Hi, I'd like us to do our own upright, hand-cranked sausage stuffer for farm shops, small butchers and restaurant kitchens. The cheap ones they buy now are hard work with cold, stiff mince and slow to refill. Ours should hold 3 L of mince and push it at 1.2 bar with no more than 80 N on the handle. Once it's empty, five turns at most should bring the piston back up. People must be able to fill it without lifting the cylinder out of the machine.

It will stand on smooth worktops that nobody is allowed to drill, and it has to stay put while you crank. Keep the base within 400 x 320 mm. With the piston down it must go under a 600 mm shelf, and one person carries it, so 12 kg at most. Whatever touches meat has to meet EU 1935/2004 and come apart for washing by hand, with no tool beyond a screwdriver. The outlet must end in a male M60 x 4 thread, because our customers' attachments already use it. We'll supply nozzles of 16, 22, 32 and 38 mm outside diameter at the tip.

Plan on 3,000 a year at a works cost of about €120. We're a normal catering-equipment firm: sheet metal, machining, welding and polishing in house, with the usual subcontractors for castings, forgings, extrusions, plastics, rubber, springs, gears, heat treatment and coatings.

---

The brief asks for 1.2 bar in the meat. Mince varies, so I size for 1.5 bar. The other load is a user who leans on the crank against a blocked nozzle, which I take as 100 N on the grip.

**Bore against shelf height**

Three litres under a 600 mm shelf settles the bore. I take 140 mm. The straight bore is 217 mm deep and holds 3.3 L above a slightly dished floor. A 110 mm bore would need 316 mm for 3 L, and the machine would grow from 541 to about 640 mm. A 160 mm bore would be shorter, but at 1.5 bar it puts 3.0 kN through the frame and teeth. With 140 mm the thrust is 0.15 MPa x 15,394 mm² = 2.3 kN.

**Pushing hard, coming back fast**

The piston travels 239 mm. A screw of 4 mm lead would need 60 turns to bring it back, so I use a rack. One ratio that returned it in five turns would move 48 mm a turn. At 1.2 bar on a 170 mm crank that takes 83 N before any friction, so one speed fails.

I therefore use two input shafts and one crank that moves between them. A shifting gearbox would do the same job with more pieces, and the €120 rules it out. The fast shaft has a 12-tooth pinion of module 2 and moves the rack 75.4 mm a turn, so the piston is up in 3.2 turns. The slow shaft drives it through 12 and 50 teeth of module 1.5, which gives 18.1 mm a turn. At 1.5 bar the grip needs 2,309 x 18.1 / (2π x 170) = 39 N without losses.

A forced 100 N gives 100 x 2π x 170 / 18.1 = 5.9 kN at the rack, again without losses. I take that figure as the worst case for the load path.

The rack is 25 mm round bar in 420 stainless. Its teeth stand on a flat 4 mm deep, so they are at least 18 mm wide, and they are induction hardened. The straight pinion on that flat also keeps the rack from turning. Shafts and gear are 16MnCr5, hobbed and case hardened.

One aluminium casting, the gear seat, holds both shafts and both rack guides in line. Milling it from solid would not suit the price at 3,000 a year, so it is pressure die cast in A380 with draft and ribs. Only its bores and faces are machined.

Nothing in the gears holds the raised piston. A coil spring on the slow shaft presses a thrust washer against each bush as a brake. I estimate 0.4 Nm of drag against the 0.32 Nm that crank and ram need, still to be tested. That need is with the crank level on the slow shaft, where a slip would only let it swing down and hang, and the piston sink by about 10 mm at most. The piston is wound up on the fast shaft. There the crank's 0.27 Nm and the ram's 16 N x 12 mm = 0.19 Nm come to 0.46 x 12 / 50 = 0.11 Nm at the brake, under a third of its drag.

**Getting the mince in**

Filling the cylinder upright in its place would need perhaps 150 mm above the rim. The raised piston stands 18 mm above it, so the head would go up by about 130 mm, to 670 mm. Instead the cylinder tips back 70 degrees on its two lower pegs and rests on pins. At that angle it would still have to climb a 20 degree slope to leave the pegs. Upright, two spring catches hold it on the upper pegs. The rim swings 4 mm under the raised piston. Tipped about 45 degrees, the cylinder slides up off its pegs for washing.

**Frame and bench**

Thrust goes down through the cylinder to the lower pegs, up two uprights in tension and back to the gear seat, so the base never carries it. The uprights are 2 mm 304 sheet with rolled edges. The edges raise the bending inertia from about 80 to 2,100 mm⁴. A flat strip as stiff would be 6 mm thick and add 1.8 kg to each side, which would break the 12 kg limit.

The base is drawn from 1.5 mm 304, with sloping walls and round bends. Suppose the grip takes 60 N with friction. At the top of its circle, 620 mm above the bench, that tips the machine with 37 Nm. Weight holds 106 N x 94 mm = 10 Nm. Even a base at the 320 mm limit would not make up the rest, so the machine stands on four 60 mm suction feet. Two of them pull about 72 N each. At 100 N on the grip it would be 138 N, nearly half of what a perfect vacuum could hold, so two bought screw clamps lie in the box with every machine; they aren't drawn. They press the deck onto the two feet on the crank side, which stands along the worktop's edge. Whichever end would lift, one clamp holds it, with 2 x 138 = 276 N. These feet sit 43 mm in from the rim under a deck 24 mm high, so a clamp that reaches 50 mm and opens 100 mm suits worktops up to 70 mm thick. I allow 0.3 kg for each.

**Meat side**

The cylinder is 1.5 mm 304: a rolled, seam-welded wall, butt-welded to a pressed floor with a round corner that can be cleaned. The mouth flares at 20 degrees to lead in the silicone lip seal, which is 141.4 mm across when free. A cast elbow and a turned spigot lead to the M60 x 4 thread. A 50 mm passage leaves 2.25 mm of wall at the thread's neck, so I go no wider.

The piston is gravity die cast in A356, which suits food contact, with six ribs behind a 4.5 mm face. It screws off the rack by hand. An air valve in it stands 2 mm open under a light spring, and the meat closes it. The nozzles are polypropylene mouldings, which serves the price. Their common flange is clamped by a cast lock nut with three lobes.

Three of the four shaft bushes, feet, screws, washers, all nuts but the lock nut and all pins but the valve's are bought. Hood and covers are 1 mm 304 sheet, with clinch nuts for threads.

**Assembly**

The cylinder, with its elbow, spigot and brackets, is welded and polished first. One upright goes on the base, and the cylinder is hung on its pegs. The gear seat is built up with guides, bushes, shafts, gear and rack, then covered and given its piston. This head is lowered, piston first, into the cylinder and bolted to the first upright. The drive upright and crank follow. The four seat bolts are tightened only then, with the piston down and centred in the bore. The lock nut finishes it.

**Check against the brief**

One need of my own is missed and holds up the release: the gear seat isn't strong enough for a forced crank. The model below doesn't have the heavier seat yet.

- 3 L: met, 3.3 L. About 0.2 L stays in the outlet after a batch.
- 80 N at 1.2 bar: 39 N without losses even at 1.5 bar. I expect 48 to 59 N with friction, to be tested.
- Five turns: met, 3.2 on the fast shaft.
- Filling in place: met, by tipping.
- Base: met, 336 x 274 mm within 400 x 320 mm.
- Shelf: met, 541.5 mm over the upper rack guide, with the crank hanging down. In use it needs more room: the grip swings up to about 670 mm on the fast shaft, and the raised rack stands at about 780 mm.
- Mass: 10.8 kg as modelled, 11.4 kg with the two clamps. The heavier seat may add 0.6 kg at most, to be checked.
- Staying put: to be tested. The feet need a smooth bench, and the deck must be clamped on any bench, as a user may lean on the crank.
- Washing: met. The valve screw needs a screwdriver, while a second one or a coin holds the pin by its 2 mm slot. The rest comes apart by hand.
- EU 1935/2004: materials chosen for it, to be tested.
- M60 x 4 and four nozzles: met, with a male thread on the spigot and tips of 16, 22, 32 and 38 mm.
- €120: not costed, so not shown. Every piece has to be priced at 3,000 a year before release. The single crank, die-cast seat, sheet frame and moulded nozzles serve it.

Four weak spots stay open, and the first is the gravest. There is no torque limiter, and with 100 N on the grip I estimate about 155 MPa in the gear seat, near yield. The user must not force a blocked nozzle. The seat needs heavier ribs that take half as much again, 150 N on the grip, without yielding, to be worked out with their mass and cost. There is no ratchet either, so pressure falls when the crank is let go. A pawl on the slow shaft, which lifts for the return, has to be worked out. Some mince gets behind the valve's bare metal seat, so the valve has to be stripped at every wash. It needs a soft sealing ring between its head and the piston, which isn't in the model yet. One bush on the fast shaft is held against the push of the crank by its press fit alone, so I gauge every one. The force that pushes it out at the loosest fit must still be worked out, and if that is too low the bush needs a retaining plate.

design.py (build123d, millimetres) builds the pieces and their assembly, and ends with product, the parts list, where each made piece names the folder of its shop programs. Its other words: bodies: what moves as one, the first standing still; joins: how the copies of a body hold; joints: a tree, each at 0 in the pose drawn; after: joints that move first; holds_by: the pair that keeps a setting, or hand, or load; stops: copies that meet at the end of a range; couples: gears, screws, belts and cables; springs: their two ends; order: each copy with the way it comes from, and how far; show: about six seconds of the product at work; comes_out: pulls right out; beside: lies by the product; bends: pressed aside as the other moves; yearly: how many are made in a year; spec: the ratings, loads, sizes and flows of such a product; tolerances: datums, sizes and fits that matter, by piece. Part 1 of 2:

FILE: design.py
"""Vertical two-speed sausage stuffer, 3 L. The outlet points to +x and the crank is on the +y side."""

from math import acos, atan2, cos, degrees, hypot, pi, radians, sin, sqrt, tan

from build123d import *


# Base
BASE_L, BASE_W, BASE_T = 274, 336, 1.5
RIM_Z, DECK_Z = 5, 24
BASE_STEPS = [(8, RIM_Z + BASE_T), (11.5, 11), (18, 12), (28.5, DECK_Z)]  # (inset, height) of rim, step, ledge and slope
BASE_BEND, BASE_CORNER = 3, 6
FEET = [(x, y) for x in (-94, 94) for y in (-125, 125)]  # suction feet in the corners of the deck
FOOT_D, FOOT_NECK_D, FOOT_STUD_L = 60, 22, 10
FOOT_H = DECK_Z - BASE_T

# Uprights
HEIGHT = 540
INSIDE = 84  # half the room between the uprights
UPRIGHT_T, UPRIGHT_W = 2, 118  # width of the flat web
OUTSIDE = INSIDE + UPRIGHT_T
CURL_R = 4
TOE_L, TOE_BEND, CURL_START = 29, 2, 5
TOE_BOLT_X, TOE_BOLT_Y = 42, 102
PIVOT_Z, LATCH_Z = 163, 301
SEAT_BOLT_X, SEAT_BOLT_Z = 10, (423, 516)
HOOD_SCREW_X, HOOD_SCREW_Z = 49, (427, 523)
M10_CLEAR, M8_CLEAR, M5_CLEAR, SHAFT_CLEAR = 10.5, 9, 5.5, 18
M5_DEPTH, M10_DEPTH = (11.5, 14), (21, 25)  # blind holes: tapped, drilled

# Hood and lower cover
HOOD_Z, HOOD_L, HOOD_T, HOOD_BEND = 412, 120, 1, 1
HOOD_H = HEIGHT - HOOD_Z
HOOD_SIDE, HOOD_RETURN, HOOD_LIP, HOOD_RELIEF, HOOD_GAP = 19, 21, 8, 4, 0.5  # flanges
HOOD_KNEE_Y, BACK_H = INSIDE - 3, HOOD_H - HOOD_LIP - HOOD_GAP
CLINCH_HOLE = 6.4  # for M5 self-clinching nuts
COVER_SCREWS = [(x, y) for x in (-47, 47) for y in (-66, 66)]
GUIDE_CLEAR = 32.5

# Gear train
PRESSURE_ANGLE, BACKLASH, PINION_TEETH, GEAR_TEETH = 20, 0.1, 12, 50
MODULE, SHIFT = 1.5, 0.3  # slow pinion and gear
RACK_MODULE, RACK_SHIFT = 2, 0.4  # fast pinion and rack
PITCH, PINION_R = pi * RACK_MODULE, RACK_MODULE * PINION_TEETH / 2
GEAR_D = MODULE * (GEAR_TEETH + 2 - 2 * SHIFT)
CENTRES = MODULE * (PINION_TEETH + GEAR_TEETH) / 2
RACK_D, RACK_L, RACK_PLAIN, RACK_FLAT = 25, 370, 55, 4  # the teeth stand on a flat, which makes them 18 to 23 wide
RACK_PITCH_X = RACK_FLAT + RACK_MODULE - RACK_D / 2
FAST_X, FAST_Z = RACK_PITCH_X - PINION_R - RACK_SHIFT * RACK_MODULE, 486
SLOW_X = SEAT_BOLT_X
SLOW_Z = FAST_Z - sqrt(CENTRES**2 - (SLOW_X - FAST_X) ** 2)
SQUARE, SQUARE_Y, SHAFT_END, SHAFT_NOSE = 12, 98, 116, 2.5  # 12 mm square drive on both shafts

# Bushes, each pressed home to a flange or a floor
BUSH_ID, BUSH_D, BUSH_L, BUSH_FLANGE_D, BUSH_FLANGE = 15, 22, 16, 28, 3  # the upright traps these two flanges
BUSH_Y = INSIDE - BUSH_L
PINION_BUSH_D, PINION_FLANGE_D, PINION_BUSH_Y = 30, 35, -31  # its seat lets the fast pinion through
PINION_BUSH_PRESS = 0.04  # also added to its bore, which closes as it is pressed in
PINION_BUSH_BAND = [-0.005, 0.01]  # about s6, as ISO 4379 asks for an H7 seat; only this fit holds the bush and the fast shaft in
INNER_BUSH_D, INNER_BUSH_L = 21, 15  # passes freely through the seat of the outer bush
SHAFT_D, END_PLAY = BUSH_ID - 0.04, 0.3

# Along the shafts
FAST_START, FAST_PINION = PINION_BUSH_Y - BUSH_FLANGE, (-12.5, 12.5)
GEAR_Y, GEAR_W, GEAR_HUB_D, GEAR_HUB, PIN_D = 51.5, 14, 28, 16, 5
GEAR_END, PIN_Y = BUSH_Y - END_PLAY - GEAR_Y, GEAR_Y - GEAR_HUB / 2
COLLAR_D, COLLAR = 20, (PINION_BUSH_Y + BUSH_L + END_PLAY, GEAR_Y - GEAR_HUB)  # plain shoulders for the bush and the gear
THRUST_D, THRUST_T, SLOW_PINION_W = 21, 1.5, 16
SLOW_PINION = (BUSH_Y - THRUST_T - SLOW_PINION_W, BUSH_Y - THRUST_T)
BRAKE_D, BRAKE_WIRE, BRAKE_L, BRAKE_FREE = 20.5, 2.5, 16, 26  # presses a thrust washer on each bush; their drag holds crank and ram
BRAKE_Y = SLOW_PINION[0] - THRUST_T - BRAKE_L
THRUST_Y = (BRAKE_Y - THRUST_T, BRAKE_Y + BRAKE_L, SLOW_PINION[1])
INNER_BUSH_Y = THRUST_Y[0] - INNER_BUSH_L
SLOW_START = INNER_BUSH_Y + 1

# Gear seat and rack guides
SEAT_Z, SEAT_H = 414, 123
SEAT_FRONT, SEAT_WALL, DRAFT = 28, 4, 2
SEAT_STOCK = 0.8
BOSS_D, PINION_BOSS_D, BOLT_BOSS_D, GUIDE_BOSS_D = 31, 41, 16, 37
BRAKE_POCKET_D, BRAKE_POCKET_Y = BUSH_D - 0.25, THRUST_Y[0] - 1
RACK_WINDOW, GEAR_WINDOW, WINDOW_TOP, WINDOW_CORNER = 14, (GEAR_Y - 2.5, BUSH_Y + 0.5), 109, 5
GUIDE_D, GUIDE_L, GUIDE_FLANGE_D, GUIDE_FLANGE, GUIDE_NOSE_D, GUIDE_OUT = 29, 20, 36, 1.5, 31, 4.5

# Crank
CRANK_R, CRANK_Y, CRANK_LEAN = 170, 165, 11
ARM_D, ARM_BEND = 12, 18
HUB_D, HUB_L, HUB_SOCKET, ARM_IN_HUB = 25, 36, 18, 12
HUB_MOUTH, HUB_RELIEF_D, HUB_RELIEF = 1.5, 17.5, 3  # lead-in, and room for the broach's chips
WING_Y = 108
GRIP_Y, GRIP_L, GRIP_D = 186, 104, (19, 23)
GRIP_FLARE_D, GRIP_FLARE = 28, 7
GRIP_BEARING, GRIP_WEB, GRIP_RECESS_D = 52, 3.6, (15, 19.5)
SHOULDER_D, SHOULDER_L = 6, 4
ARM_START, ARM_END = SQUARE_Y + HUB_L - ARM_IN_HUB, GRIP_Y + GRIP_BEARING - (SHOULDER_L - GRIP_WEB) / 2

# Cylinder
BORE, WALL_T = 140, 1.5
CYLINDER_R = BORE / 2 + WALL_T
FLOOR_Z, FLOOR_H, DISH_R, FLOOR_BEND = 127, 14, 370, 4  # the floor is dished against the pressure
MOUTH_Z, RIM_D, BEAD_R, BEAD_ANGLE = 355, 156, 3, 270
FLARE, FLARE_BEND = 20, 6  # the mouth leads the seal's lip in
OUTLET_X, OUTLET_Z, OUTLET_D, ELBOW_R, ELBOW_WALL = 20, 95, 50, 38, 3.5
SPIGOT_X, INLET_Z = OUTLET_X + ELBOW_R, OUTLET_Z + ELBOW_R
THREAD_D, THREAD_PITCH, THREAD_PLAY = 60, 4, 0.15  # M60 x 4 outlet thread, with flank clearance on both pieces
SPIGOT_L, SPIGOT_COLLAR_D, SPIGOT_COLLAR, SPIGOT_NECK_D, SPIGOT_THREAD, SPIGOT_NOSE = 36, 62, 7, 54.5, 20, 2.5
NUT_L, NUT_D, NUT_LIP, NUT_HOLE, NUT_FACE_D = 28, 67, 4, 51, 58
NUT_RELIEF_D, NUT_RELIEF, NUT_PILOT, NUT_LEAD = 60.6, 6, 7, 2.5  # a plain pilot and a chamfer start the nut square
LOBE_R, LOBE_TIP, LOBE_FLANK, LOBE_BLEND, LOBE_SWEEP, LOBE_T, LOBE_TURN = 48, 19, 22, 25, 15, 5, 4
NUT_X = SPIGOT_X + SPIGOT_L + NUT_LIP - NUT_L

# Brackets and spring catches
BRACKET_W, BRACKET_T, BRACKET_BEND, BRACKET_Y = 40, 1.5, 1.5, INSIDE - 1
PEG_D, SLOT_W, SLOT_STRAIGHT, SLOT_MOUTH, SLOT_FLARE = 16, 17, 3, 16, 3
PIVOT_BACK, LATCH_BACK = 50, 40
PIVOT_DEPTH = BRACKET_Y - sqrt(CYLINDER_R**2 - (BRACKET_W / 2 - BRACKET_T) ** 2)
TILT, STOP_D, STOP_L, STOP_UP = 70, 7.1, 10, 44  # tipped for filling, the pivot brackets rest on two pins
STOP_AT = Vector(-(BRACKET_W + STOP_D) / 2, 0, STOP_UP).rotate(Axis.Y, -TILT)
STOPS = [(1, -1), (1, 1), (-1, -1)]  # (way, side); the third catches a cylinder that is hung back to front
CATCH_T, CATCH_W, CATCH_BEND, CATCH_Y = 0.8, 7, 3.2, INSIDE - 7.5
CATCH_FOOT, CATCH_RAMP, CATCH_LEAD, CATCH_SLOPE, CATCH_RISE = 12, 34, 10, 20, 30
CATCH_PRELOAD = 2  # degrees that the ramp is bent further than it sits
CATCH_Z = BRACKET_W / 2 - BRACKET_T - CATCH_T / 2
CATCH_X = (PEG_D + CATCH_T) / 2 / sin(radians(CATCH_SLOPE)) - CATCH_Z / tan(radians(CATCH_SLOPE))

# Piston, seal and air valve
PISTON_D, PISTON_RIM_H, PISTON_RIM_ID, PISTON_T = 137.8, 22, 123, 4.5
PISTON_H, PISTON_HUB_D, RIB_T, RIBS = 33, 20, 3, 6
PISTON_NOSE, PISTON_STOCK = 3, 1
PISTON_Z = FLOOR_Z + WALL_T + DISH_R - sqrt(DISH_R**2 - (PISTON_D / 2 - PISTON_NOSE) ** 2)  # the edge of its face rests on the floor
GROOVE_D, GROOVE_Z, GROOVE_W = 130, 5, 8
LIP_D, LIP_UP = BORE + 1.4, 0.8
STUD_L, STUD_IN_PISTON = 35, 18
STOP_WASHER_D, STOP_WASHER_T = 34, 3  # clamped under the rack; it meets the lower guide at the top of the stroke
VALVE_X, VALVE_BOSS_H, VALVE_LIFT = 40, 23, 2
VALVE_HEAD_D, VALVE_HEAD, VALVE_STEM_D, VALVE_HOLE = 18, 3, 8, 9
VALVE_SLOT_W, VALVE_SLOT = 2, 1.5  # a coin or screwdriver holds the pin while its screw is turned
VALVE_RECESS_D, SPRING_POCKET_D, SPRING_TOP = 21, 12, 19
SPRING_D, SPRING_WIRE, SPRING_FREE = 11, 0.7, 24
VALVE_SEAT = VALVE_HEAD + VALVE_LIFT
RACK_Z = PISTON_Z + PISTON_H + STOP_WASHER_T
STROKE = SEAT_Z - GUIDE_OUT - RACK_Z

# Nozzles, standing behind the machine
NOZZLES = {16: (-175, 170), 22: (-175, 110), 32: (-235, 140), 38: (-235, 200)}
NOZZLE_L, NOZZLE_WALL, NOZZLE_CONE = 160, 1.5, 28
NOZZLE_FLANGE_D, NOZZLE_FLANGE, NOZZLE_THROAT_D, NOZZLE_TAPER = 55, 2, 50, 2.4

# Angles about +y at which the teeth mesh
SLOW_ANGLE = 90 - CRANK_LEAN
MESH_ANGLE = degrees(atan2(FAST_Z - SLOW_Z, SLOW_X - FAST_X))
FAST_ANGLE = (MESH_ANGLE + (360 + MESH_ANGLE - SLOW_ANGLE - 180 + 180 / PINION_TEETH) * PINION_TEETH / GEAR_TEETH) % (360 / GEAR_TEETH)
FIRST_GAP = RACK_PLAIN + (FAST_Z - PINION_R * radians(FAST_ANGLE) - RACK_Z - RACK_PLAIN) % PITCH
GAPS = int((RACK_L - FIRST_GAP - 3) / PITCH) + 1

SIDES = (-1, 1)
ON_FLOOR = (Align.CENTER, Align.CENTER, Align.MIN)
HANGING = (Align.CENTER, Align.CENTER, Align.MAX)


def turned(*points):
    """A solid of revolution about Z through (radius, z) points."""
    with BuildPart() as part:
        with BuildSketch(Plane.XZ):
            Polygon(*points, align=None)
        revolve(axis=Axis.Z)
    return part.part


# ---------------------------------------------------------------- frame


def base_form(below, margin=0):
    """All that lies under the base's top face (below = 0) or under its underside (below = BASE_T)."""
    line = [Vector(-20, RIM_Z + BASE_T), *map(Vector, BASE_STEPS), Vector(60, DECK_Z)]
    normals = [(b - a).normalized().rotate(Axis.Z, -90) for a, b in zip(line, line[1:])]
    knees = [p + (m + n) * below / (1 + m.dot(n)) for p, m, n in zip(line[1:], normals, normals[1:])]
    with BuildPart() as form:
        for knee in knees:
            with BuildSketch(Plane.XY.offset(knee.Y)):
                RectangleRounded(BASE_L - 2 * knee.X, BASE_W - 2 * knee.X, BASE_CORNER - below * 0.7)
        loft(ruled=True)
        with Locations((0, 0, knees[0].Y)):
            Box(BASE_L + 60, BASE_W + 60, 20 + below, align=HANGING)
        for k, knee in enumerate(knees):
            loop = [e for e in form.edges().filter_by_position(Axis.Z, knee.Y - 0.01, knee.Y + 0.01) if max(abs(e.center().X) - BASE_L / 2, abs(e.center().Y) - BASE_W / 2) < 0]
            fillet(loop, BASE_BEND + (BASE_T - below if k % 2 else below))
    return form.part


def toe_bolts():
    return [(x, y) for x in (-TOE_BOLT_X, TOE_BOLT_X) for y in (-TOE_BOLT_Y, TOE_BOLT_Y)]


def make_base():
    with BuildPart() as base:
        add(base_form(0))
        add(base_form(BASE_T), mode=Mode.SUBTRACT)
        with BuildSketch():
            RectangleRounded(BASE_L, BASE_W, 2)
        extrude(amount=DECK_Z + 1, mode=Mode.INTERSECT)
        with Locations(*[(x, y, DECK_Z) for x, y in toe_bolts()]):
            Hole(M8_CLEAR / 2, 2 * BASE_T)
    return base.part


def upright_holes(side):
    """(x, height, diameter) in the upright at +y (side 1) or at -y (side -1), as seen in its own frame."""
    holes = [(0, z, M10_CLEAR) for z in (PIVOT_Z, LATCH_Z)] + [(side * SEAT_BOLT_X, z, M8_CLEAR) for z in SEAT_BOLT_Z]
    holes += [(x, z, M5_CLEAR) for x in (-HOOD_SCREW_X, HOOD_SCREW_X) for z in HOOD_SCREW_Z]
    holes += [(FAST_X, FAST_Z, SHAFT_CLEAR), (SLOW_X, SLOW_Z, SHAFT_CLEAR)] if side > 0 else []
    return [(x, z - DECK_Z, d) for x, z, d in holes]


def upright(side):
    """The inner face lies in y = 0; rolled edges and toe stand toward +y."""
    top = HEIGHT - DECK_Z
    with BuildPart() as part:
        with BuildSketch(Plane.YZ) as section:
            Polygon((0, 0), (TOE_L, 0), (TOE_L, UPRIGHT_T), (UPRIGHT_T, UPRIGHT_T), (UPRIGHT_T, top), (0, top), align=None)
            fillet(section.vertices().sort_by_distance((UPRIGHT_T, UPRIGHT_T))[0], TOE_BEND)
            fillet(section.vertices().sort_by_distance((0, 0))[0], TOE_BEND + UPRIGHT_T)
        extrude(amount=UPRIGHT_W / 2, both=True)
        with BuildSketch(Plane.XY.offset(CURL_START)):
            with Locations((UPRIGHT_W / 2, CURL_R + UPRIGHT_T)):
                Circle(CURL_R + UPRIGHT_T)
                Circle(CURL_R, mode=Mode.SUBTRACT)
            split(bisect_by=Plane.YZ.offset(UPRIGHT_W / 2))
            mirror(about=Plane.YZ)
        extrude(amount=top - CURL_START)
        with BuildSketch(Plane.XZ):
            for x, z, d in upright_holes(side):
                with Locations((x, z)):
                    Circle(d / 2)
        extrude(amount=-UPRIGHT_T, mode=Mode.SUBTRACT)
        with Locations(*[(x, TOE_BOLT_Y - INSIDE) for x in (-TOE_BOLT_X, TOE_BOLT_X)]):
            Hole(M8_CLEAR / 2)
    return part.part


def make_plain_upright():
    return upright(-1)


def make_drive_upright():
    return upright(1)


def clinch_places():
    """On the inner faces of a panel's side flanges and return, with Z pointing inward."""
    sides = [facing(HOOD_SCREW_X, s * (INSIDE - HOOD_T), z - HOOD_Z, -s) for s in SIDES for z in HOOD_SCREW_Z]
    return sides + [Pos(x, y, HOOD_T) for x, y in COVER_SCREWS if x > 0]


def cover_panel(top, flange_top):
    """The upright panel at +X of hood or back cover, with its return and two side flanges."""
    outer, half = HOOD_BEND + HOOD_T, HOOD_L / 2
    with BuildPart() as panel:
        with BuildSketch(Plane.XZ):
            add(hood_section())
            with Locations((half - HOOD_RETURN, 0)):
                Rectangle(HOOD_RETURN, top, align=Align.MIN, mode=Mode.INTERSECT)
        extrude(amount=INSIDE - outer, both=True)
        with BuildSketch(Plane.XY.offset(HOOD_RELIEF)):
            RectangleRounded(HOOD_L, 2 * INSIDE, outer)
            RectangleRounded(HOOD_L - 2 * HOOD_T, 2 * (INSIDE - HOOD_T), HOOD_BEND, mode=Mode.SUBTRACT)
            split(bisect_by=Plane.YZ.offset(half - HOOD_SIDE))
        extrude(amount=flange_top - HOOD_RELIEF)
        with Locations(*clinch_places()):
            Hole(CLINCH_HOLE / 2, HOOD_T)
    return panel.part


def hood_section():
    with BuildSketch() as section:
        with Locations((0, HOOD_H / 2)):
            RectangleRounded(HOOD_L, HOOD_H, HOOD_BEND + HOOD_T)
            RectangleRounded(HOOD_L - 2 * HOOD_T, HOOD_H - 2 * HOOD_T, HOOD_BEND, mode=Mode.SUBTRACT)
    return section.sketch


def make_hood():
    knee, front = HOOD_H - HOOD_RELIEF, HOOD_L / 2 - HOOD_BEND - HOOD_T
    with BuildPart() as hood:
        add(cover_panel(knee, knee))
        with BuildSketch(Plane.XZ):  # front bend, relieved at both ends
            add(hood_section())
            with Locations((front, knee)):
                Rectangle(HOOD_L, HOOD_H, align=Align.MIN, mode=Mode.INTERSECT)
        extrude(amount=HOOD_KNEE_Y, both=True)
        with BuildSketch(Plane.XZ):  # top and rear lip
            add(hood_section())
            with Locations((front, HOOD_H)):
                Rectangle(HOOD_L, HOOD_LIP, align=Align.MAX, mode=Mode.INTERSECT)
        extrude(amount=INSIDE - HOOD_GAP, both=True)
        with Locations((0, 0, HOOD_H)):
            Hole(GUIDE_CLEAR / 2, HOOD_T)
    return hood.part


def make_back_cover():
    # The back of the hood is a piece of its own, as the brake cannot close so deep a U
    return cover_panel(BACK_H, BACK_H)


def make_lower_cover():
    with BuildPart() as cover:
        with BuildSketch():
            RectangleRounded(HOOD_L - 1, 2 * INSIDE - 1, 1)
            Circle(GUIDE_CLEAR / 2, mode=Mode.SUBTRACT)
            with Locations(*COVER_SCREWS):
                Circle(M5_CLEAR / 2, mode=Mode.SUBTRACT)
        extrude(amount=HOOD_T)
    return cover.part


# ---------------------------------------------------------------- gearbox


def drafted(y0, y1, z0, z1, draft=DRAFT):
    """A block that is y0..y1 by z0..z1 on the seat's parting, x = 0, and tapers away from it both ways."""
    with BuildPart() as block:
        with BuildSketch(Plane.YZ):
            with Locations(((y0 + y1) / 2, (z0 + z1) / 2)):
                Rectangle(y1 - y0, z1 - z0)
        extrude(amount=40, both=True, taper=draft)
    return block.part


def boss_section(x, across, d):
    """A round boss at (x, across), run down to the parting with draft."""
    way, r = (1 if x > 0 else -1), d / 2
    touch_x, touch = x + way * r * sin(radians(DRAFT)), r * cos(radians(DRAFT))
    root = touch + abs(touch_x) * tan(radians(DRAFT))
    with BuildSketch() as section:
        with Locations((x, across)):
            Circle(r)
        corners = [(0, across - root), (touch_x, across - touch), (touch_x, across + touch), (0, across + root)]
        Polygon(*corners[::way], align=None)
    return section.sketch


def boss_cores():
    """Hollows from the front, which keep the walls thin where the fast shaft's bosses meet the web."""
    with BuildPart() as cores:
        with BuildSketch(Plane.YZ.offset(SEAT_WALL)):
            with Locations(*[(-24, FAST_Z - SEAT_Z + s * 13) for s in SIDES]):
                Circle(4)
            with Locations((75, FAST_Z - SEAT_Z)):
                RectangleRounded(6.6, 22, 2.5)
        extrude(amount=-9, taper=3)
    return cores.solids()

def seat_casting():
    """A ribbed tray, open to the front, with stock on both ends and no holes."""
    end, rib, inner = INSIDE + SEAT_STOCK, RACK_WINDOW + SEAT_WALL, RACK_WINDOW - 0.5
    fast, slow = (FAST_X, FAST_Z - SEAT_Z), (SLOW_X, SLOW_Z - SEAT_Z)
    near, far = (-end - 3, -GEAR_WINDOW[1]), (GEAR_WINDOW[1], end + 3)
    bosses = [(*fast, PINION_BOSS_D, PINION_BUSH_Y - 1.2, -RACK_WINDOW), (*fast, BOSS_D, *far), (*slow, BOSS_D - 2, inner, GEAR_WINDOW[0]), (*slow, BOSS_D, *far)]
    bosses += [(SEAT_BOLT_X, z - SEAT_Z, BOLT_BOSS_D, *span) for z in SEAT_BOLT_Z for span in (near, far)]
    pockets = [(SEAT_WALL - INSIDE, -rib), (-inner, inner), (rib, GEAR_WINDOW[0] - SEAT_WALL - 2), (GEAR_WINDOW[0] - 2, INSIDE - SEAT_WALL)]
    windows = [(0.3 - inner, inner - 0.3, GUIDE_L, SEAT_H - GUIDE_L, 2), (*GEAR_WINDOW, slow[1] - BOSS_D / 2, WINDOW_TOP, WINDOW_CORNER)]
    with BuildPart() as seat:
        with BuildSketch(Plane.YZ):
            with Locations((0, SEAT_H / 2)):
                Rectangle(2 * end + 6, SEAT_H - 2)
        extrude(amount=SEAT_FRONT, taper=DRAFT)
        for y0, y1 in pockets:
            with BuildSketch(Plane.YZ.offset(SEAT_WALL)):
                with Locations(((y0 + y1) / 2, SEAT_H / 2)):
                    RectangleRounded(y1 - y0, SEAT_H - 2 - 2 * SEAT_WALL, 3)
            pocket = extrude(amount=30, taper=-DRAFT, mode=Mode.PRIVATE)
            add(pocket.fillet(1.5, pocket.faces().sort_by(Axis.X)[0].edges()), mode=Mode.SUBTRACT)
        for y0, y1, z0, z1, corner in windows:
            with BuildSketch(Plane.YZ):
                with Locations(((y0 + y1) / 2, (z0 + z1) / 2)):
                    RectangleRounded(y1 - y0, z1 - z0, corner)
            extrude(amount=SEAT_WALL + 2, taper=-DRAFT, mode=Mode.SUBTRACT)
        for x, z, d, y0, y1 in bosses:
            add(extrude(Plane.XZ * boss_section(x, z, d), 2 * end, both=True, mode=Mode.PRIVATE) & drafted(y0, y1, 0, SEAT_H, 1))
        tube = Cylinder(GUIDE_BOSS_D / 2, SEAT_H, align=ON_FLOOR, mode=Mode.PRIVATE)
        add([tube & drafted(-30, 30, -5, GUIDE_L + 1), tube & drafted(-30, 30, SEAT_H - GUIDE_L - 1, SEAT_H + 5)])
        add(drafted(-end, end, -5, SEAT_H + 5, 1), mode=Mode.INTERSECT)
        add(boss_cores(), mode=Mode.SUBTRACT)
    return seat.part

def make_gear_seat():
    with BuildPart() as seat:
        add(seat_casting())
        Box(200, 2 * INSIDE, 3 * SEAT_H, mode=Mode.INTERSECT)
        Hole(GUIDE_D / 2)
        with Locations(facing(FAST_X, INSIDE, FAST_Z - SEAT_Z, 1), slow := facing(SLOW_X, INSIDE, SLOW_Z - SEAT_Z, 1)):
            CounterBoreHole(BUSH_D / 2, BUSH_FLANGE_D / 2 + 0.1, BUSH_FLANGE, BUSH_L + 1)
        with Locations(slow):
            CounterBoreHole(INNER_BUSH_D / 2, BRAKE_POCKET_D / 2, INSIDE - BRAKE_POCKET_Y, INSIDE - INNER_BUSH_Y)
        with Locations(facing(FAST_X, PINION_BUSH_Y, FAST_Z - SEAT_Z, -1)):
            CounterBoreHole(PINION_BUSH_D / 2, PINION_FLANGE_D / 2 + 0.5, 0, BUSH_L + 2)
        with Locations(*[facing(SEAT_BOLT_X, s * INSIDE, z - SEAT_Z, s) for s in SIDES for z in SEAT_BOLT_Z]):
            Hole(4, 20)  # M8
    return seat.part


def make_pinion_bush():
    """The flange lies under z = 0."""
    bore, seat, flange = (BUSH_ID + PINION_BUSH_PRESS) / 2, (PINION_BUSH_D + PINION_BUSH_PRESS) / 2, PINION_FLANGE_D / 2
    return turned((bore, -BUSH_FLANGE), (flange, -BUSH_FLANGE), (flange, 0), (seat, 0), (seat, BUSH_L - 1.5), (seat - 0.5, BUSH_L), (bore + 0.5, BUSH_L), (bore, BUSH_L - 0.5))


def make_rack_guide():
    """The flange lies under z = 0, trapped between seat and cover; the nose shows through the cover."""
    bore, seat, flange, nose = RACK_D / 2 + 0.1, GUIDE_D / 2 + 0.04, GUIDE_FLANGE_D / 2, GUIDE_NOSE_D / 2
    return turned((bore, -GUIDE_OUT), (nose, -GUIDE_OUT), (nose, -GUIDE_FLANGE), (flange, -GUIDE_FLANGE), (flange, 0), (seat, 0), (seat, GUIDE_L - 1.5), (seat - 0.5, GUIDE_L), (bore, GUIDE_L))


def polar(r, angle):
    return r * cos(angle), r * sin(angle)


def spur_teeth(module, teeth, shift):
    """An involute outline with a tooth on +X."""
    pitch_r, alpha = module * teeth / 2, radians(PRESSURE_ANGLE)
    base_r, root_r, tip_r = pitch_r * cos(alpha), pitch_r + module * (shift - 1.25), pitch_r + module * (shift + 1)
    at_base = (module * (pi / 2 + 2 * shift * tan(alpha)) - BACKLASH) / (2 * pitch_r) + tan(alpha) - alpha
    radii = [base_r + (tip_r - base_r) * (k / 5) ** 1.5 for k in range(6)]
    flank = [(r, at_base - tan(a := acos(min(base_r / r, 1))) + a) for r in radii]
    with BuildLine() as tooth:
        Line(polar(root_r, -at_base), polar(base_r, -at_base))
        Spline([polar(r, -a) for r, a in flank])
        RadiusArc(polar(tip_r, -flank[-1][1]), polar(*flank[-1]), -tip_r)
        Spline([polar(r, a) for r, a in flank])
        Line(polar(base_r, at_base), polar(root_r, at_base))
        RadiusArc(polar(root_r, at_base), polar(root_r, 2 * pi / teeth - at_base), -root_r)
    return Face(Wire([edge.rotate(Axis.Z, 360 * k / teeth) for k in range(teeth) for edge in tooth.edges()]))


def pinion_shaft(start, pinion, module, shift):
    """Along Z, which lies along y in the machine."""
    with BuildPart() as shaft:
        with Locations((0, 0, start)):
            Cylinder(SHAFT_D / 2, SHAFT_END - start, align=ON_FLOOR)
        chamfer(shaft.edges().sort_by(Axis.Z)[0], 0.8)
        chamfer(shaft.edges().sort_by(Axis.Z)[-1], SHAFT_NOSE)
        with BuildSketch(Plane.XY.offset(pinion[0])):
            add(spur_teeth(module, PINION_TEETH, shift))
        extrude(amount=pinion[1] - pinion[0])
        with BuildSketch(Plane.XY.offset(SQUARE_Y)):
            Circle(SHAFT_D)
            Rectangle(SQUARE - 0.1, SQUARE - 0.1, mode=Mode.SUBTRACT)
        extrude(amount=SHAFT_END - SQUARE_Y, mode=Mode.SUBTRACT)
    return shaft.part


def make_slow_shaft():
    return pinion_shaft(SLOW_START, SLOW_PINION, MODULE, SHIFT)


def make_fast_shaft():
    with BuildPart() as shaft:
        add(pinion_shaft(FAST_START, FAST_PINION, RACK_MODULE, RACK_SHIFT))
        with Locations((0, 0, COLLAR[0])):
            Cylinder(COLLAR_D / 2, COLLAR[1] - COLLAR[0], align=ON_FLOOR)
        with Locations(Plane.YZ * Pos(0, PIN_Y)):
            Hole(PIN_D / 2)
    return shaft.part


def make_gear():
    """The teeth start at z = 0; the hub's short end runs against the bush."""
    with BuildPart() as gear:
        with BuildSketch():
            add(spur_teeth(MODULE, GEAR_TEETH, -SHIFT))
        extrude(amount=GEAR_W)
        with Locations((0, 0, -GEAR_HUB)):
            Cylinder(GEAR_HUB_D / 2, GEAR_HUB + GEAR_END, align=ON_FLOOR)
        fillet([e for e in gear.edges().filter_by(GeomType.CIRCLE).filter_by_position(Axis.Z, 0, GEAR_W) if e.radius < GEAR_HUB_D], 0.8)
        Hole(BUSH_ID / 2)
        with Locations(Plane.YZ * Pos(0, PIN_Y - GEAR_Y)):
            Hole(PIN_D / 2)
    return gear.part


def make_brake_spring():
    return ring(BRAKE_D - 2 * BRAKE_WIRE, BRAKE_D, BRAKE_L)


def make_rack():
    slope, half, depth = tan(radians(PRESSURE_ANGLE)), PITCH / 4 + BACKLASH / 2, 1.25 * RACK_MODULE
    with BuildPart() as rack:
        Cylinder(RACK_D / 2, RACK_L, align=ON_FLOOR)
        chamfer(rack.edges().filter_by(GeomType.CIRCLE), 1)
        split(bisect_by=Plane.YZ.offset(RACK_FLAT - RACK_D / 2))  # flat and teeth to the rear
        with BuildSketch(Plane.XZ):
            with Locations(*[(RACK_PITCH_X, FIRST_GAP + k * PITCH) for k in range(GAPS)]):
                Polygon((depth, depth * slope - half), (depth, half - depth * slope), (-depth, half + depth * slope), (-depth, -half - depth * slope), align=None)
        extrude(amount=RACK_D / 2, both=True, mode=Mode.SUBTRACT)
        add(tapped(10, 1.5, *M10_DEPTH), mode=Mode.SUBTRACT)
    return rack.part


def tapped(d, pitch, thread, depth):
    """A blind tapped hole that runs from z = 0 upward."""
    core = (d - pitch) / 2
    return turned((0, 0), (d / 2, 0), (d / 2, thread), (core, thread), (core, depth), (0, depth + 0.6 * core))


# ---------------------------------------------------------------- crank


def make_crank_hub():
    with BuildPart() as hub:
        Cylinder(HUB_D / 2, HUB_L, align=ON_FLOOR)
        chamfer(hub.edges().sort_by(Axis.Z)[-1], 3)
        chamfer(hub.edges().sort_by(Axis.Z)[0], 0.8)
        Hole(ARM_D / 2 + 0.05)
        chamfer(hub.edges().group_by(Axis.Z)[0].sort_by(SortBy.RADIUS)[0], HUB_MOUTH)
        Box(SQUARE + 0.1, SQUARE + 0.1, HUB_SOCKET, align=ON_FLOOR, mode=Mode.SUBTRACT)
        with Locations((0, 0, HUB_SOCKET)):
            Cylinder(HUB_RELIEF_D / 2, HUB_RELIEF, align=ON_FLOOR, mode=Mode.SUBTRACT)
        with Locations(Plane((HUB_D / 2, 0, WING_Y - SQUARE_Y), z_dir=(1, 0, 0))):
            Hole(2.5, HUB_D / 2)  # M5
    return hub.part


def make_crank_arm():
    """In the slow shaft's frame: the throw points along X."""
    with BuildPart() as arm:
        with BuildLine(Plane.XZ):
            FilletPolyline((0, ARM_START), (0, CRANK_Y), (CRANK_R, CRANK_Y), (CRANK_R, ARM_END), radius=ARM_BEND)
        with BuildSketch(Plane.XY.offset(ARM_START)):
            Circle(ARM_D / 2)
        sweep()
        add(Pos(CRANK_R, 0, ARM_END) * Rot(180, 0, 0) * tapped(5, 0.8, *M5_DEPTH), mode=Mode.SUBTRACT)
    return arm.part


def make_grip():
    neck = GRIP_L - GRIP_FLARE
    with BuildPart() as grip:
        Cone(GRIP_D[0] / 2, GRIP_D[1] / 2, neck, align=ON_FLOOR)
        fillet(grip.edges().sort_by(Axis.Z)[0], 1.5)
        with Locations((0, 0, neck)):
            Cylinder(GRIP_FLARE_D / 2, GRIP_FLARE, align=ON_FLOOR)
        fillet([e for e in grip.edges().filter_by(GeomType.CIRCLE) if e.radius > GRIP_FLARE_D / 2 - 0.1], 2.4)
        Hole(SHOULDER_D / 2 + 0.15)
        Cone(ARM_D / 2 + 0.6, ARM_D / 2 + 0.1, GRIP_BEARING, align=ON_FLOOR, mode=Mode.SUBTRACT)
        with Locations((0, 0, GRIP_L)):
            Cone(GRIP_RECESS_D[0] / 2, GRIP_RECESS_D[1] / 2, GRIP_L - GRIP_BEARING - GRIP_WEB, align=HANGING, mode=Mode.SUBTRACT)
    return grip.part


# ---------------------------------------------------------------- cylinder


def cup_form(inside, height=FLOOR_H):
    """All that lies within the floor's outer face (inside = 0) or its inner face (inside = WALL_T)."""
    with BuildPart() as form:
        with BuildSketch(Plane.XZ) as section:
            Rectangle(CYLINDER_R - inside, height, align=Align.MIN)
            with Locations((0, DISH_R + WALL_T)):
                Circle(DISH_R + WALL_T - inside, mode=Mode.INTERSECT)
            fillet(section.vertices().sort_by_distance((CYLINDER_R, 0))[0], FLOOR_BEND + WALL_T - inside)
        revolve(axis=Axis.Z)
    return form.part


def make_cylinder_floor():
    """A shallow pressing whose skirt is butt-welded to the wall."""
    with BuildPart() as floor:
        add(cup_form(0))
        add(cup_form(WALL_T), mode=Mode.SUBTRACT)
        with Locations((OUTLET_X, 0)):
            Hole(OUTLET_D / 2)
    return floor.part


def make_cylinder():
    """The rolled and seam-welded wall, with a flared mouth that runs out into the rolled rim."""
    middle, curl = (BORE + WALL_T) / 2, BEAD_R - WALL_T / 2
    bead = Vector(RIM_D / 2 - BEAD_R, MOUTH_Z - BEAD_R - FLOOR_Z - FLOOR_H)
    mouth = bead + polar(curl, radians(180 - FLARE))
    with BuildPart() as wall:
        with BuildSketch(Plane.XZ):
            with BuildLine():
                FilletPolyline((middle, 0), (middle, mouth.Y - (mouth.X - middle) / tan(radians(FLARE))), mouth, radius=FLARE_BEND)
                CenterArc(bead, curl, 180 - FLARE, -BEAD_ANGLE)
            trace(line_width=WALL_T)
        revolve(axis=Axis.Z)
    return wall.part


def elbow_sweep(d):
    with BuildPart() as bend:
        with BuildSketch():
            Circle(d / 2)
        revolve(axis=Axis((ELBOW_R, 0, 0), (0, -1, 0)), revolution_arc=90)
        with Locations((-OUTLET_X, 0, FLOOR_Z - INLET_Z)):  # the inlet follows the dished floor
            add(cup_form(0), mode=Mode.SUBTRACT)
    return bend.part


def make_elbow():
    """The inlet lies at the origin; the outlet points along +X."""
    with BuildPart() as elbow:
        add(elbow_sweep(OUTLET_D + 2 * ELBOW_WALL))
        add(elbow_sweep(OUTLET_D), mode=Mode.SUBTRACT)
    return elbow.part


def make_spigot():
    bore, collar, neck, thread = OUTLET_D / 2, SPIGOT_COLLAR_D / 2, SPIGOT_NECK_D / 2, THREAD_D / 2
    start = SPIGOT_L - SPIGOT_THREAD
    return turned((bore, 0), (collar - 1.5, 0), (collar, 1.5), (collar, SPIGOT_COLLAR), (neck, SPIGOT_COLLAR), (neck, start), (thread, start), (thread, SPIGOT_L - SPIGOT_NOSE), (thread - SPIGOT_NOSE, SPIGOT_L), (bore, SPIGOT_L))


def nut_blank():
    """Skirt, coned face and three swept-back lobes; the open end lies at z = 0."""
    tip, root = NUT_L - LOBE_SWEEP, LOBE_TIP / 2 + LOBE_R * tan(radians(LOBE_FLANK))
    with BuildPart() as nut:
        with BuildSketch() as outline:
            Circle(NUT_D / 2 + 1.5)
            with PolarLocations(0, 3):
                Polygon((0, -root), (LOBE_R, -LOBE_TIP / 2), (LOBE_R, LOBE_TIP / 2), (0, root), align=None)
            Circle(LOBE_R, mode=Mode.INTERSECT)
            fillet([v for v in outline.vertices() if hypot(v.X, v.Y) < LOBE_R - 1], LOBE_BLEND)
            fillet([v for v in outline.vertices() if hypot(v.X, v.Y) > LOBE_R - 1 and abs(sin(3 * atan2(v.Y, v.X))) > 0.1], 3)
        extrude(amount=NUT_L)
        with BuildSketch(Plane.XZ) as section:
            Polygon((0, 0), (NUT_D / 2, 0), (NUT_D / 2, tip + 2), (LOBE_R + 1, tip - LOBE_T), (LOBE_R + 1, tip), (NUT_FACE_D / 2, NUT_L), (0, NUT_L), align=None)
            fillet(section.vertices().sort_by_distance((NUT_FACE_D / 2, NUT_L))[0], 3)
            fillet(section.vertices().sort_by_distance((NUT_D / 2, tip + 2))[0], 1)
        revolve(axis=Axis.Z, mode=Mode.INTERSECT)
    return nut.part


def make_lock_nut():
    shoulder, pilot = NUT_L - NUT_LIP, NUT_RELIEF_D / 2
    with BuildPart() as nut:
        add(nut_blank())
        Hole(NUT_HOLE / 2)
        Cylinder(THREAD_D / 2, shoulder, align=ON_FLOOR, mode=Mode.SUBTRACT)
        add(turned((0, 0), (pilot, 0), (pilot, NUT_PILOT), (pilot - NUT_LEAD, NUT_PILOT + NUT_LEAD), (0, NUT_PILOT + NUT_LEAD)), mode=Mode.SUBTRACT)
        with Locations((0, 0, shoulder)):
            Cylinder(pilot, NUT_RELIEF, align=HANGING, mode=Mode.SUBTRACT)
    return nut.part


def nozzle_bore(d):
    throat, tip = NOZZLE_THROAT_D / 2 - NOZZLE_WALL, d / 2 - NOZZLE_WALL
    return turned((0, 0), (throat + 0.2, 0), (throat, NUT_LIP + NOZZLE_FLANGE), (tip + NOZZLE_TAPER, NOZZLE_CONE - 0.5), (tip, NOZZLE_L), (0, NOZZLE_L))


def make_nozzle(d):
    flange, throat, tip = NOZZLE_FLANGE_D / 2, NOZZLE_THROAT_D / 2, d / 2
    with BuildPart() as nozzle:
        add(turned((0, 0), (flange, 0), (flange, NOZZLE_FLANGE), (throat + 0.2, NOZZLE_FLANGE), (throat, NUT_LIP + NOZZLE_FLANGE + 0.6), (tip + NOZZLE_TAPER, NOZZLE_CONE), (tip, NOZZLE_L), (0, NOZZLE_L)))
        fillet(nozzle.edges().sort_by(Axis.Z)[-1], 0.8)
        add(nozzle_bore(d), mode=Mode.SUBTRACT)
    return nozzle.part


def channel(depth):
    """The section of a bracket: its outer face lies on y = 0."""
    outer = BRACKET_BEND + BRACKET_T
    with BuildSketch() as section:
        RectangleRounded(BRACKET_W, 3 * depth, outer, align=(Align.CENTER, Align.MIN))
        with Locations((0, BRACKET_T)):
            RectangleRounded(BRACKET_W - 2 * BRACKET_T, 3 * depth, BRACKET_BEND, align=(Align.CENTER, Align.MIN), mode=Mode.SUBTRACT)
        Rectangle(BRACKET_W, 2 * depth, mode=Mode.INTERSECT)
    return section.sketch


def peg_slot():
    """Opens toward -Y, with a flared mouth; its round end seats on the peg."""
    r, end = SLOT_W / 2, (PEG_D - SLOT_W) / 2
    with BuildSketch() as slot:
        with Locations((0, end)):
            Circle(r)
        Polygon((-r, end), (-r, -SLOT_STRAIGHT), (-r - SLOT_FLARE, -SLOT_MOUTH), (r + SLOT_FLARE, -SLOT_MOUTH), (r, -SLOT_STRAIGHT), (r, end), align=None)
    return slot.sketch


def bracket(back, depth):
    """The peg stands on Z; the legs rise to the cylinder."""
    with BuildPart() as part:
        with BuildSketch(Plane.XZ.offset(SLOT_MOUTH)):
            add(channel(depth))
        extrude(amount=-SLOT_MOUTH - back)
        extrude(peg_slot(), BRACKET_T, dir=(0, 0, 1), mode=Mode.SUBTRACT)
    return part.part


def make_pivot_bracket():
    return bracket(PIVOT_BACK, PIVOT_DEPTH)


def make_latch_bracket():
    with BuildPart() as part:
        add(bracket(LATCH_BACK, 25))
        with Locations(Plane.YZ * Pos(0, BRACKET_Y)):  # the legs are cut to the cylinder
            Cylinder(CYLINDER_R, 2 * BRACKET_W, mode=Mode.SUBTRACT)
    return part.part


def make_spring_catch():
    """Foot, a ramp that presses the peg into the end of its slot, and a lead-in. The peg lies on Y."""
    with BuildPart() as catch:
        with BuildSketch(Plane.XZ):
            with BuildLine():
                heel = Vector(CATCH_X, CATCH_Z)
                knee = PolarLine(heel, CATCH_RAMP, -CATCH_SLOPE, mode=Mode.PRIVATE) @ 1
                tip = PolarLine(knee, CATCH_LEAD, CATCH_RISE, mode=Mode.PRIVATE) @ 1
                FilletPolyline(heel - (CATCH_FOOT, 0), heel, knee, tip, radius=CATCH_BEND + CATCH_T / 2)
            trace(line_width=CATCH_T)
        extrude(amount=CATCH_W / 2, both=True)
    return catch.part

# ---------------------------------------------------------------- piston


def piston_casting():
    """The face lies at z = 0; stock stands on the face, the rim, the hub and in the valve's pocket."""
    stock, outer, rim, lean = PISTON_STOCK, PISTON_D / 2 + PISTON_STOCK, PISTON_RIM_ID / 2, tan(radians(DRAFT))
    top, recess, pocket, hole = PISTON_H + stock, VALVE_RECESS_D / 2 - stock, SPRING_POCKET_D / 2 - stock, VALVE_HOLE / 2 - stock
    with BuildPart() as rib:
        with BuildSketch(Plane.YZ):
            Trapezoid(RIB_T + 2 * top * lean, top, 90 - DRAFT, align=(Align.CENTER, Align.MIN))
        extrude(amount=rim + 2)
        with BuildSketch(Plane.XZ):  # the flat top of each rib backs the stop washer
            Polygon((STOP_WASHER_D / 2 - 3, top), (rim - 1, PISTON_RIM_H - 3), (rim + 3, PISTON_RIM_H - 3), (rim + 3, top), align=None)
        extrude(amount=2 * RIB_T, both=True, mode=Mode.SUBTRACT)
    with BuildPart() as piston:
        add(turned((0, -stock), (outer + PISTON_RIM_H * lean, -stock), (outer, PISTON_RIM_H), (rim + PISTON_RIM_H * lean, PISTON_RIM_H), (rim, PISTON_T + 1.5), (rim - 1.5, PISTON_T), (0, PISTON_T)))
        for x, d, high in ((0, PISTON_HUB_D, top), (VALVE_X, SPRING_POCKET_D + 6, VALVE_BOSS_H), (VALVE_X, VALVE_RECESS_D + 7, VALVE_SEAT + PISTON_T)):
            with Locations((x, 0, 0)):
                Cone(d / 2 + high * lean, d / 2, high, align=ON_FLOOR)
        with PolarLocations(0, RIBS, 180 / RIBS):
            add(rib.part)
        with Locations((VALVE_X, 0)):
            add(turned((0, -stock), (recess, -stock), (recess - 0.3, VALVE_SEAT - stock), (pocket, VALVE_SEAT - stock), (pocket - 0.6, SPRING_TOP - stock), (hole, SPRING_TOP - stock), (hole - 0.2, VALVE_BOSS_H), (0, VALVE_BOSS_H)), mode=Mode.SUBTRACT)
        with Locations((VALVE_X, 0, VALVE_BOSS_H)):  # vent slot under the washer
            Box(SPRING_POCKET_D + 8, 3, 1.5, align=HANGING, mode=Mode.SUBTRACT)
    return piston.part


def make_piston():
    r, groove = PISTON_D / 2, GROOVE_D / 2
    with BuildPart() as piston:
        add(piston_casting())
        add(turned((0, 0), (r - PISTON_NOSE, 0), (r, PISTON_NOSE), (r, GROOVE_Z), (groove, GROOVE_Z), (groove, GROOVE_Z + GROOVE_W), (r, GROOVE_Z + GROOVE_W), (r, PISTON_H), (0, PISTON_H)), mode=Mode.INTERSECT)
        with Locations((VALVE_X, 0)):
            for d, depth in ((VALVE_RECESS_D, VALVE_SEAT), (SPRING_POCKET_D, SPRING_TOP), (VALVE_HOLE, VALVE_BOSS_H)):
                Cylinder(d / 2, depth, align=ON_FLOOR, mode=Mode.SUBTRACT)
        add(Pos(0, 0, PISTON_H) * Rot(180, 0, 0) * tapped(10, 1.5, *M10_DEPTH), mode=Mode.SUBTRACT)
    return piston.part


def make_seal():
    """A heel that is stretched into the groove, and a lip that points down; drawn as moulded, larger than the bore."""
    root, lip, heel, top = GROOVE_D / 2 - 0.6, LIP_D / 2, GROOVE_D / 2 + 2.2, GROOVE_W - 0.3
    return turned((root, 0), (heel, 0), (heel + 0.5, 4), (lip - 1.4, LIP_UP), (lip, LIP_UP), (lip, LIP_UP + 0.6), (lip - 1.9, top), (root, top))

def make_valve_pin():
    with BuildPart() as pin:
        Cylinder(VALVE_HEAD_D / 2, VALVE_HEAD, align=ON_FLOOR)
        Cylinder(VALVE_STEM_D / 2, VALVE_BOSS_H, align=ON_FLOOR)
        Box(2 * VALVE_HEAD_D, VALVE_SLOT_W, VALVE_SLOT, align=ON_FLOOR, mode=Mode.SUBTRACT)
        add(Pos(0, 0, VALVE_BOSS_H) * Rot(180, 0, 0) * tapped(5, 0.8, *M5_DEPTH), mode=Mode.SUBTRACT)
    return pin.part


def make_valve_spring():
    return ring(SPRING_D - 2 * SPRING_WIRE, SPRING_D, SPRING_TOP - VALVE_HEAD)


# ---------------------------------------------------------------- bought parts


def ring(bore, d, length):
    return turned((bore / 2, 0), (d / 2, 0), (d / 2, length), (bore / 2, length))


def suction_foot():
    """As pressed onto the bench; its neck holds an M6 insert."""
    cup, neck = FOOT_D / 2, FOOT_NECK_D / 2
    body = turned((0, 2), (cup - 6, 0), (cup, 0), (cup, 1.5), (neck + 3, 8), (neck, 12), (neck, FOOT_H), (0, FOOT_H))
    return body - Pos(0, 0, FOOT_H) * (Cylinder(3, FOOT_STUD_L + 2, align=HANGING) + Cylinder(4, 1, align=HANGING))


def hexagon(flats, height):
    with BuildPart() as part:
        with BuildSketch():
            RegularPolygon(flats / 2, 6, major_radius=False)
        extrude(amount=height)
        add(turned((0, 0), (flats / 2, 0), (0.58 * flats, 0.06 * flats), (0.58 * flats, height - 0.06 * flats), (flats / 2, height), (0, height)), mode=Mode.INTERSECT)
    return part.part


def shank(d, length):
    return turned((0, -length), (d / 2 - 0.6, -length), (d / 2, 0.6 - length), (d / 2, 0), (0, 0))


def hex_bolt(d, flats, head, length):
    return hexagon(flats, head) + shank(d, length)


def nylon_nut(d, flats, body, height):
    return hexagon(flats, body) + Pos(0, 0, body) * Cone(0.47 * flats, 0.4 * flats, height - body, align=ON_FLOOR) - Cylinder(d / 2, 3 * height)


def dome_nut():
    return hexagon(16, 8) + Pos(0, 0, 8) * Cylinder(7.6, 4.4, align=ON_FLOOR) + Pos(0, 0, 12.4) * Sphere(7.6, arc_size1=0, align=ON_FLOOR) - Cylinder(5, 12, align=ON_FLOOR)


def hex_socket(flats, top, depth):
    return Pos(0, 0, top) * extrude(RegularPolygon(flats / 2, 6, major_radius=False), -depth)


def socket_screw(length):
    return turned((0, 0), (8, 0), (8, 9), (7.1, 10), (0, 10)) + shank(10, length) - hex_socket(8, 10, 5.5)


def shoulder_screw():
    """The shoulder stands on z = 0."""
    head = Pos(0, 0, SHOULDER_L) * (Cylinder(5, 4.5, align=ON_FLOOR) - hex_socket(3, 4.5, 2.5))
    return head + Cylinder(SHOULDER_D / 2, SHOULDER_L, align=ON_FLOOR) + shank(5, 9.5)


def pan_screw(length):
    """M5, with a cross recess."""
    with BuildPart() as screw:
        Cylinder(4.75, 3.7, align=ON_FLOOR)
        fillet(screw.edges().sort_by(Axis.Z)[-1], 2)
        add(shank(5, length))
        with BuildSketch(Plane.XZ):
            Polygon((-0.8, 1), (0.8, 1), (2.5, 3.7), (-2.5, 3.7), align=None)
        slot = extrude(amount=0.5, both=True, mode=Mode.SUBTRACT)
        add(slot.rotate(Axis.Z, 90), mode=Mode.SUBTRACT)
    return screw.part


def wing_screw(length):
    with BuildPart() as screw:
        Cone(5.5, 4.5, 6, align=ON_FLOOR)
        with BuildSketch(Plane.XZ):
            with Locations((-8, 7.5), (8, 7.5)):
                Circle(4.5)
            Polygon((-4, 1), (4, 1), (10.5, 4), (5, 8), (3, 5), (-3, 5), (-5, 8), (-10.5, 4), align=None)
        extrude(amount=1.1, both=True)
        add(shank(5, length))
    return screw.part


def facing(x, y, z, way):
    """A place whose Z points along +y (way 1) or -y (way -1)."""
    return Pos(x, y, z) * Rot(-90 * way, 0, 0)


FAST = Pos(FAST_X, 0, FAST_Z) * Rot(0, FAST_ANGLE, 0) * Rot(-90, 0, 0)
SLOW = Pos(SLOW_X, 0, SLOW_Z) * Rot(0, SLOW_ANGLE, 0) * Rot(-90, 0, 0)

if __name__ == "__main__":
    foot, guide, pivot, latch, catch = suction_foot(), make_rack_guide(), make_pivot_bracket(), make_latch_bracket(), make_spring_catch()
    stud, thrust_washer = shank(6, FOOT_STUD_L) + Cylinder(3.75, 0.8, align=HANGING), ring(BUSH_ID, THRUST_D, THRUST_T)
    toe_bolt, toe_nut, seat_bolt, washer = hex_bolt(8, 13, 5.3, 16), nylon_nut(8, 13, 6.8, 9.2), hex_bolt(8, 13, 5.3, 20), ring(8.4, 16, 1.6)
    peg, dome, screw, stop = socket_screw(12), dome_nut(), pan_screw(6), Cylinder(STOP_D / 2, STOP_L, align=ON_FLOOR) + Cylinder(4.5, 0.8, align=ON_FLOOR)
    bush, clinch = ring(BUSH_ID, BUSH_D + 0.05, -BUSH_L) + ring(BUSH_ID, BUSH_FLANGE_D, -BUSH_FLANGE), ring(5, 8.7, 2) + ring(5, CLINCH_HOLE, -0.9)
    valve, crank_pin = Pos(VALVE_X, 0, PISTON_Z), SLOW * Pos(CRANK_R, 0, 0)
    assembly = Compound(children=[
        Pos() * make_base(),  # Base-1
        *[Pos(x, y, FOOT_H) * stud for x, y in FEET],  # Foot stud
        *[Pos(x, y) * foot for x, y in FEET],  # Foot
        Pos(0, -INSIDE, DECK_Z) * Rot(0, 0, 180) * make_plain_upright(),  # Plain upright-1
        Pos(0, INSIDE, DECK_Z) * make_drive_upright(),  # Drive upright-1
        *[Pos(x, y, DECK_Z + UPRIGHT_T) * toe_bolt for x, y in toe_bolts()],  # Toe bolt
        *[Pos(x, y, FOOT_H) * Rot(180, 0, 0) * toe_nut for x, y in toe_bolts()],  # Toe nut
        *[facing(0, s * INSIDE, z, -s) * peg for s in SIDES for z in (PIVOT_Z, LATCH_Z)],  # Peg screw
        *[facing(0, s * OUTSIDE, z, s) * dome for s in SIDES for z in (PIVOT_Z, LATCH_Z)],  # Dome nut
        *[facing(way * STOP_AT.X, s * INSIDE, PIVOT_Z + STOP_AT.Z, -s) * stop for way, s in STOPS],  # Stop pin
        Pos(0, 0, SEAT_Z) * make_gear_seat(),  # Gear seat-1
        *[facing(SEAT_BOLT_X, s * OUTSIDE, z, s) * washer for s in SIDES for z in SEAT_BOLT_Z],  # Seat washer
        *[facing(SEAT_BOLT_X, s * (OUTSIDE + 1.6), z, s) * seat_bolt for s in SIDES for z in SEAT_BOLT_Z],  # Seat bolt
        Pos(0, 0, SEAT_Z) * guide,  # Rack guide-1
        Pos(0, 0, SEAT_Z + SEAT_H) * Rot(180, 0, 0) * guide,  # Rack guide-2
        *[shaft * Pos(0, 0, INSIDE) * bush for shaft in (FAST, SLOW)],  # Bush
        FAST * Pos(0, 0, PINION_BUSH_Y) * make_pinion_bush(),  # Pinion bush-1
        SLOW * Pos(0, 0, INNER_BUSH_Y) * ring(BUSH_ID, INNER_BUSH_D + 0.05, INNER_BUSH_L),  # Inner bush-1
        FAST * make_fast_shaft(),  # Fast shaft-1
        FAST * Pos(0, 0, GEAR_Y) * make_gear(),  # Gear-1
        FAST * Pos(-GEAR_HUB_D / 2, 0, PIN_Y) * Rot(0, 90, 0) * ring(3, PIN_D + 0.04, GEAR_HUB_D),  # Spring pin-1
        SLOW * make_slow_shaft(),  # Slow shaft-1
        *[SLOW * Pos(0, 0, y) * thrust_washer for y in THRUST_Y],  # Thrust washer
        SLOW * Pos(0, 0, BRAKE_Y) * make_brake_spring(),  # Brake spring-1
        Pos(0, 0, RACK_Z) * make_rack(),  # Rack-1
        Pos(0, 0, HOOD_Z) * make_hood(),  # Hood-1
        Pos(0, 0, HOOD_Z) * Rot(0, 0, 180) * make_back_cover(),  # Back cover-1
        *[Pos(0, 0, HOOD_Z) * Rot(0, 0, a) * place * clinch for a in (0, 180) for place in clinch_places()],  # Clinch nut
        Pos(0, 0, HOOD_Z - HOOD_T) * make_lower_cover(),  # Lower cover-1
        *[facing(x, s * OUTSIDE, z, s) * screw for s in SIDES for x in (-HOOD_SCREW_X, HOOD_SCREW_X) for z in HOOD_SCREW_Z],  # Hood screw
        *[Pos(x, y, HOOD_Z - HOOD_T) * Rot(180, 0, 0) * screw for x, y in COVER_SCREWS],  # Cover screw
        SLOW * Pos(0, 0, SQUARE_Y) * make_crank_hub(),  # Crank hub-1
        SLOW * Pos((SQUARE - 0.1) / 2 + 10, 0, WING_Y) * Rot(0, 90, 0) * Rot(0, 0, 90) * wing_screw(10),  # Wing screw-1
        SLOW * make_crank_arm(),  # Crank arm-1
        crank_pin * Pos(0, 0, GRIP_Y) * make_grip(),  # Grip-1
        crank_pin * Pos(0, 0, ARM_END) * shoulder_screw(),  # Grip screw-1
        Pos(0, 0, FLOOR_Z + FLOOR_H) * make_cylinder(),  # Cylinder-1
        Pos(0, 0, FLOOR_Z) * make_cylinder_floor(),  # Cylinder floor-1
        Pos(OUTLET_X, 0, INLET_Z) * make_elbow(),  # Elbow-1
        Pos(SPIGOT_X, 0, OUTLET_Z) * Rot(0, 90, 0) * make_spigot(),  # Spigot-1
        Pos(NUT_X, 0, OUTLET_Z) * Rot(0, 90, 0) * Rot(0, 0, 180 + LOBE_TURN) * make_lock_nut(),  # Lock nut-1
        *[Rot(0, 0, a) * facing(0, BRACKET_Y, PIVOT_Z, -1) * pivot for a in (180, 0)],  # Pivot bracket
        *[facing(0, s * BRACKET_Y, LATCH_Z, -s) * Rot(0, 0, 90) * latch for s in SIDES],  # Latch bracket
        *[Pos(0, s * CATCH_Y, LATCH_Z) * catch for s in SIDES],  # Spring catch
        Pos(0, 0, PISTON_Z) * make_piston(),  # Piston-1
        Pos(0, 0, PISTON_Z + PISTON_H + STUD_L - STUD_IN_PISTON) * shank(10, STUD_L),  # Piston stud-1
        Pos(0, 0, PISTON_Z + PISTON_H) * ring(11, STOP_WASHER_D, STOP_WASHER_T),  # Stop washer-1
        Pos(0, 0, PISTON_Z + GROOVE_Z + 0.15) * make_seal(),  # Seal-1
        valve * make_valve_pin(),  # Valve pin-1
        valve * Pos(0, 0, VALVE_HEAD) * make_valve_spring(),  # Valve spring-1
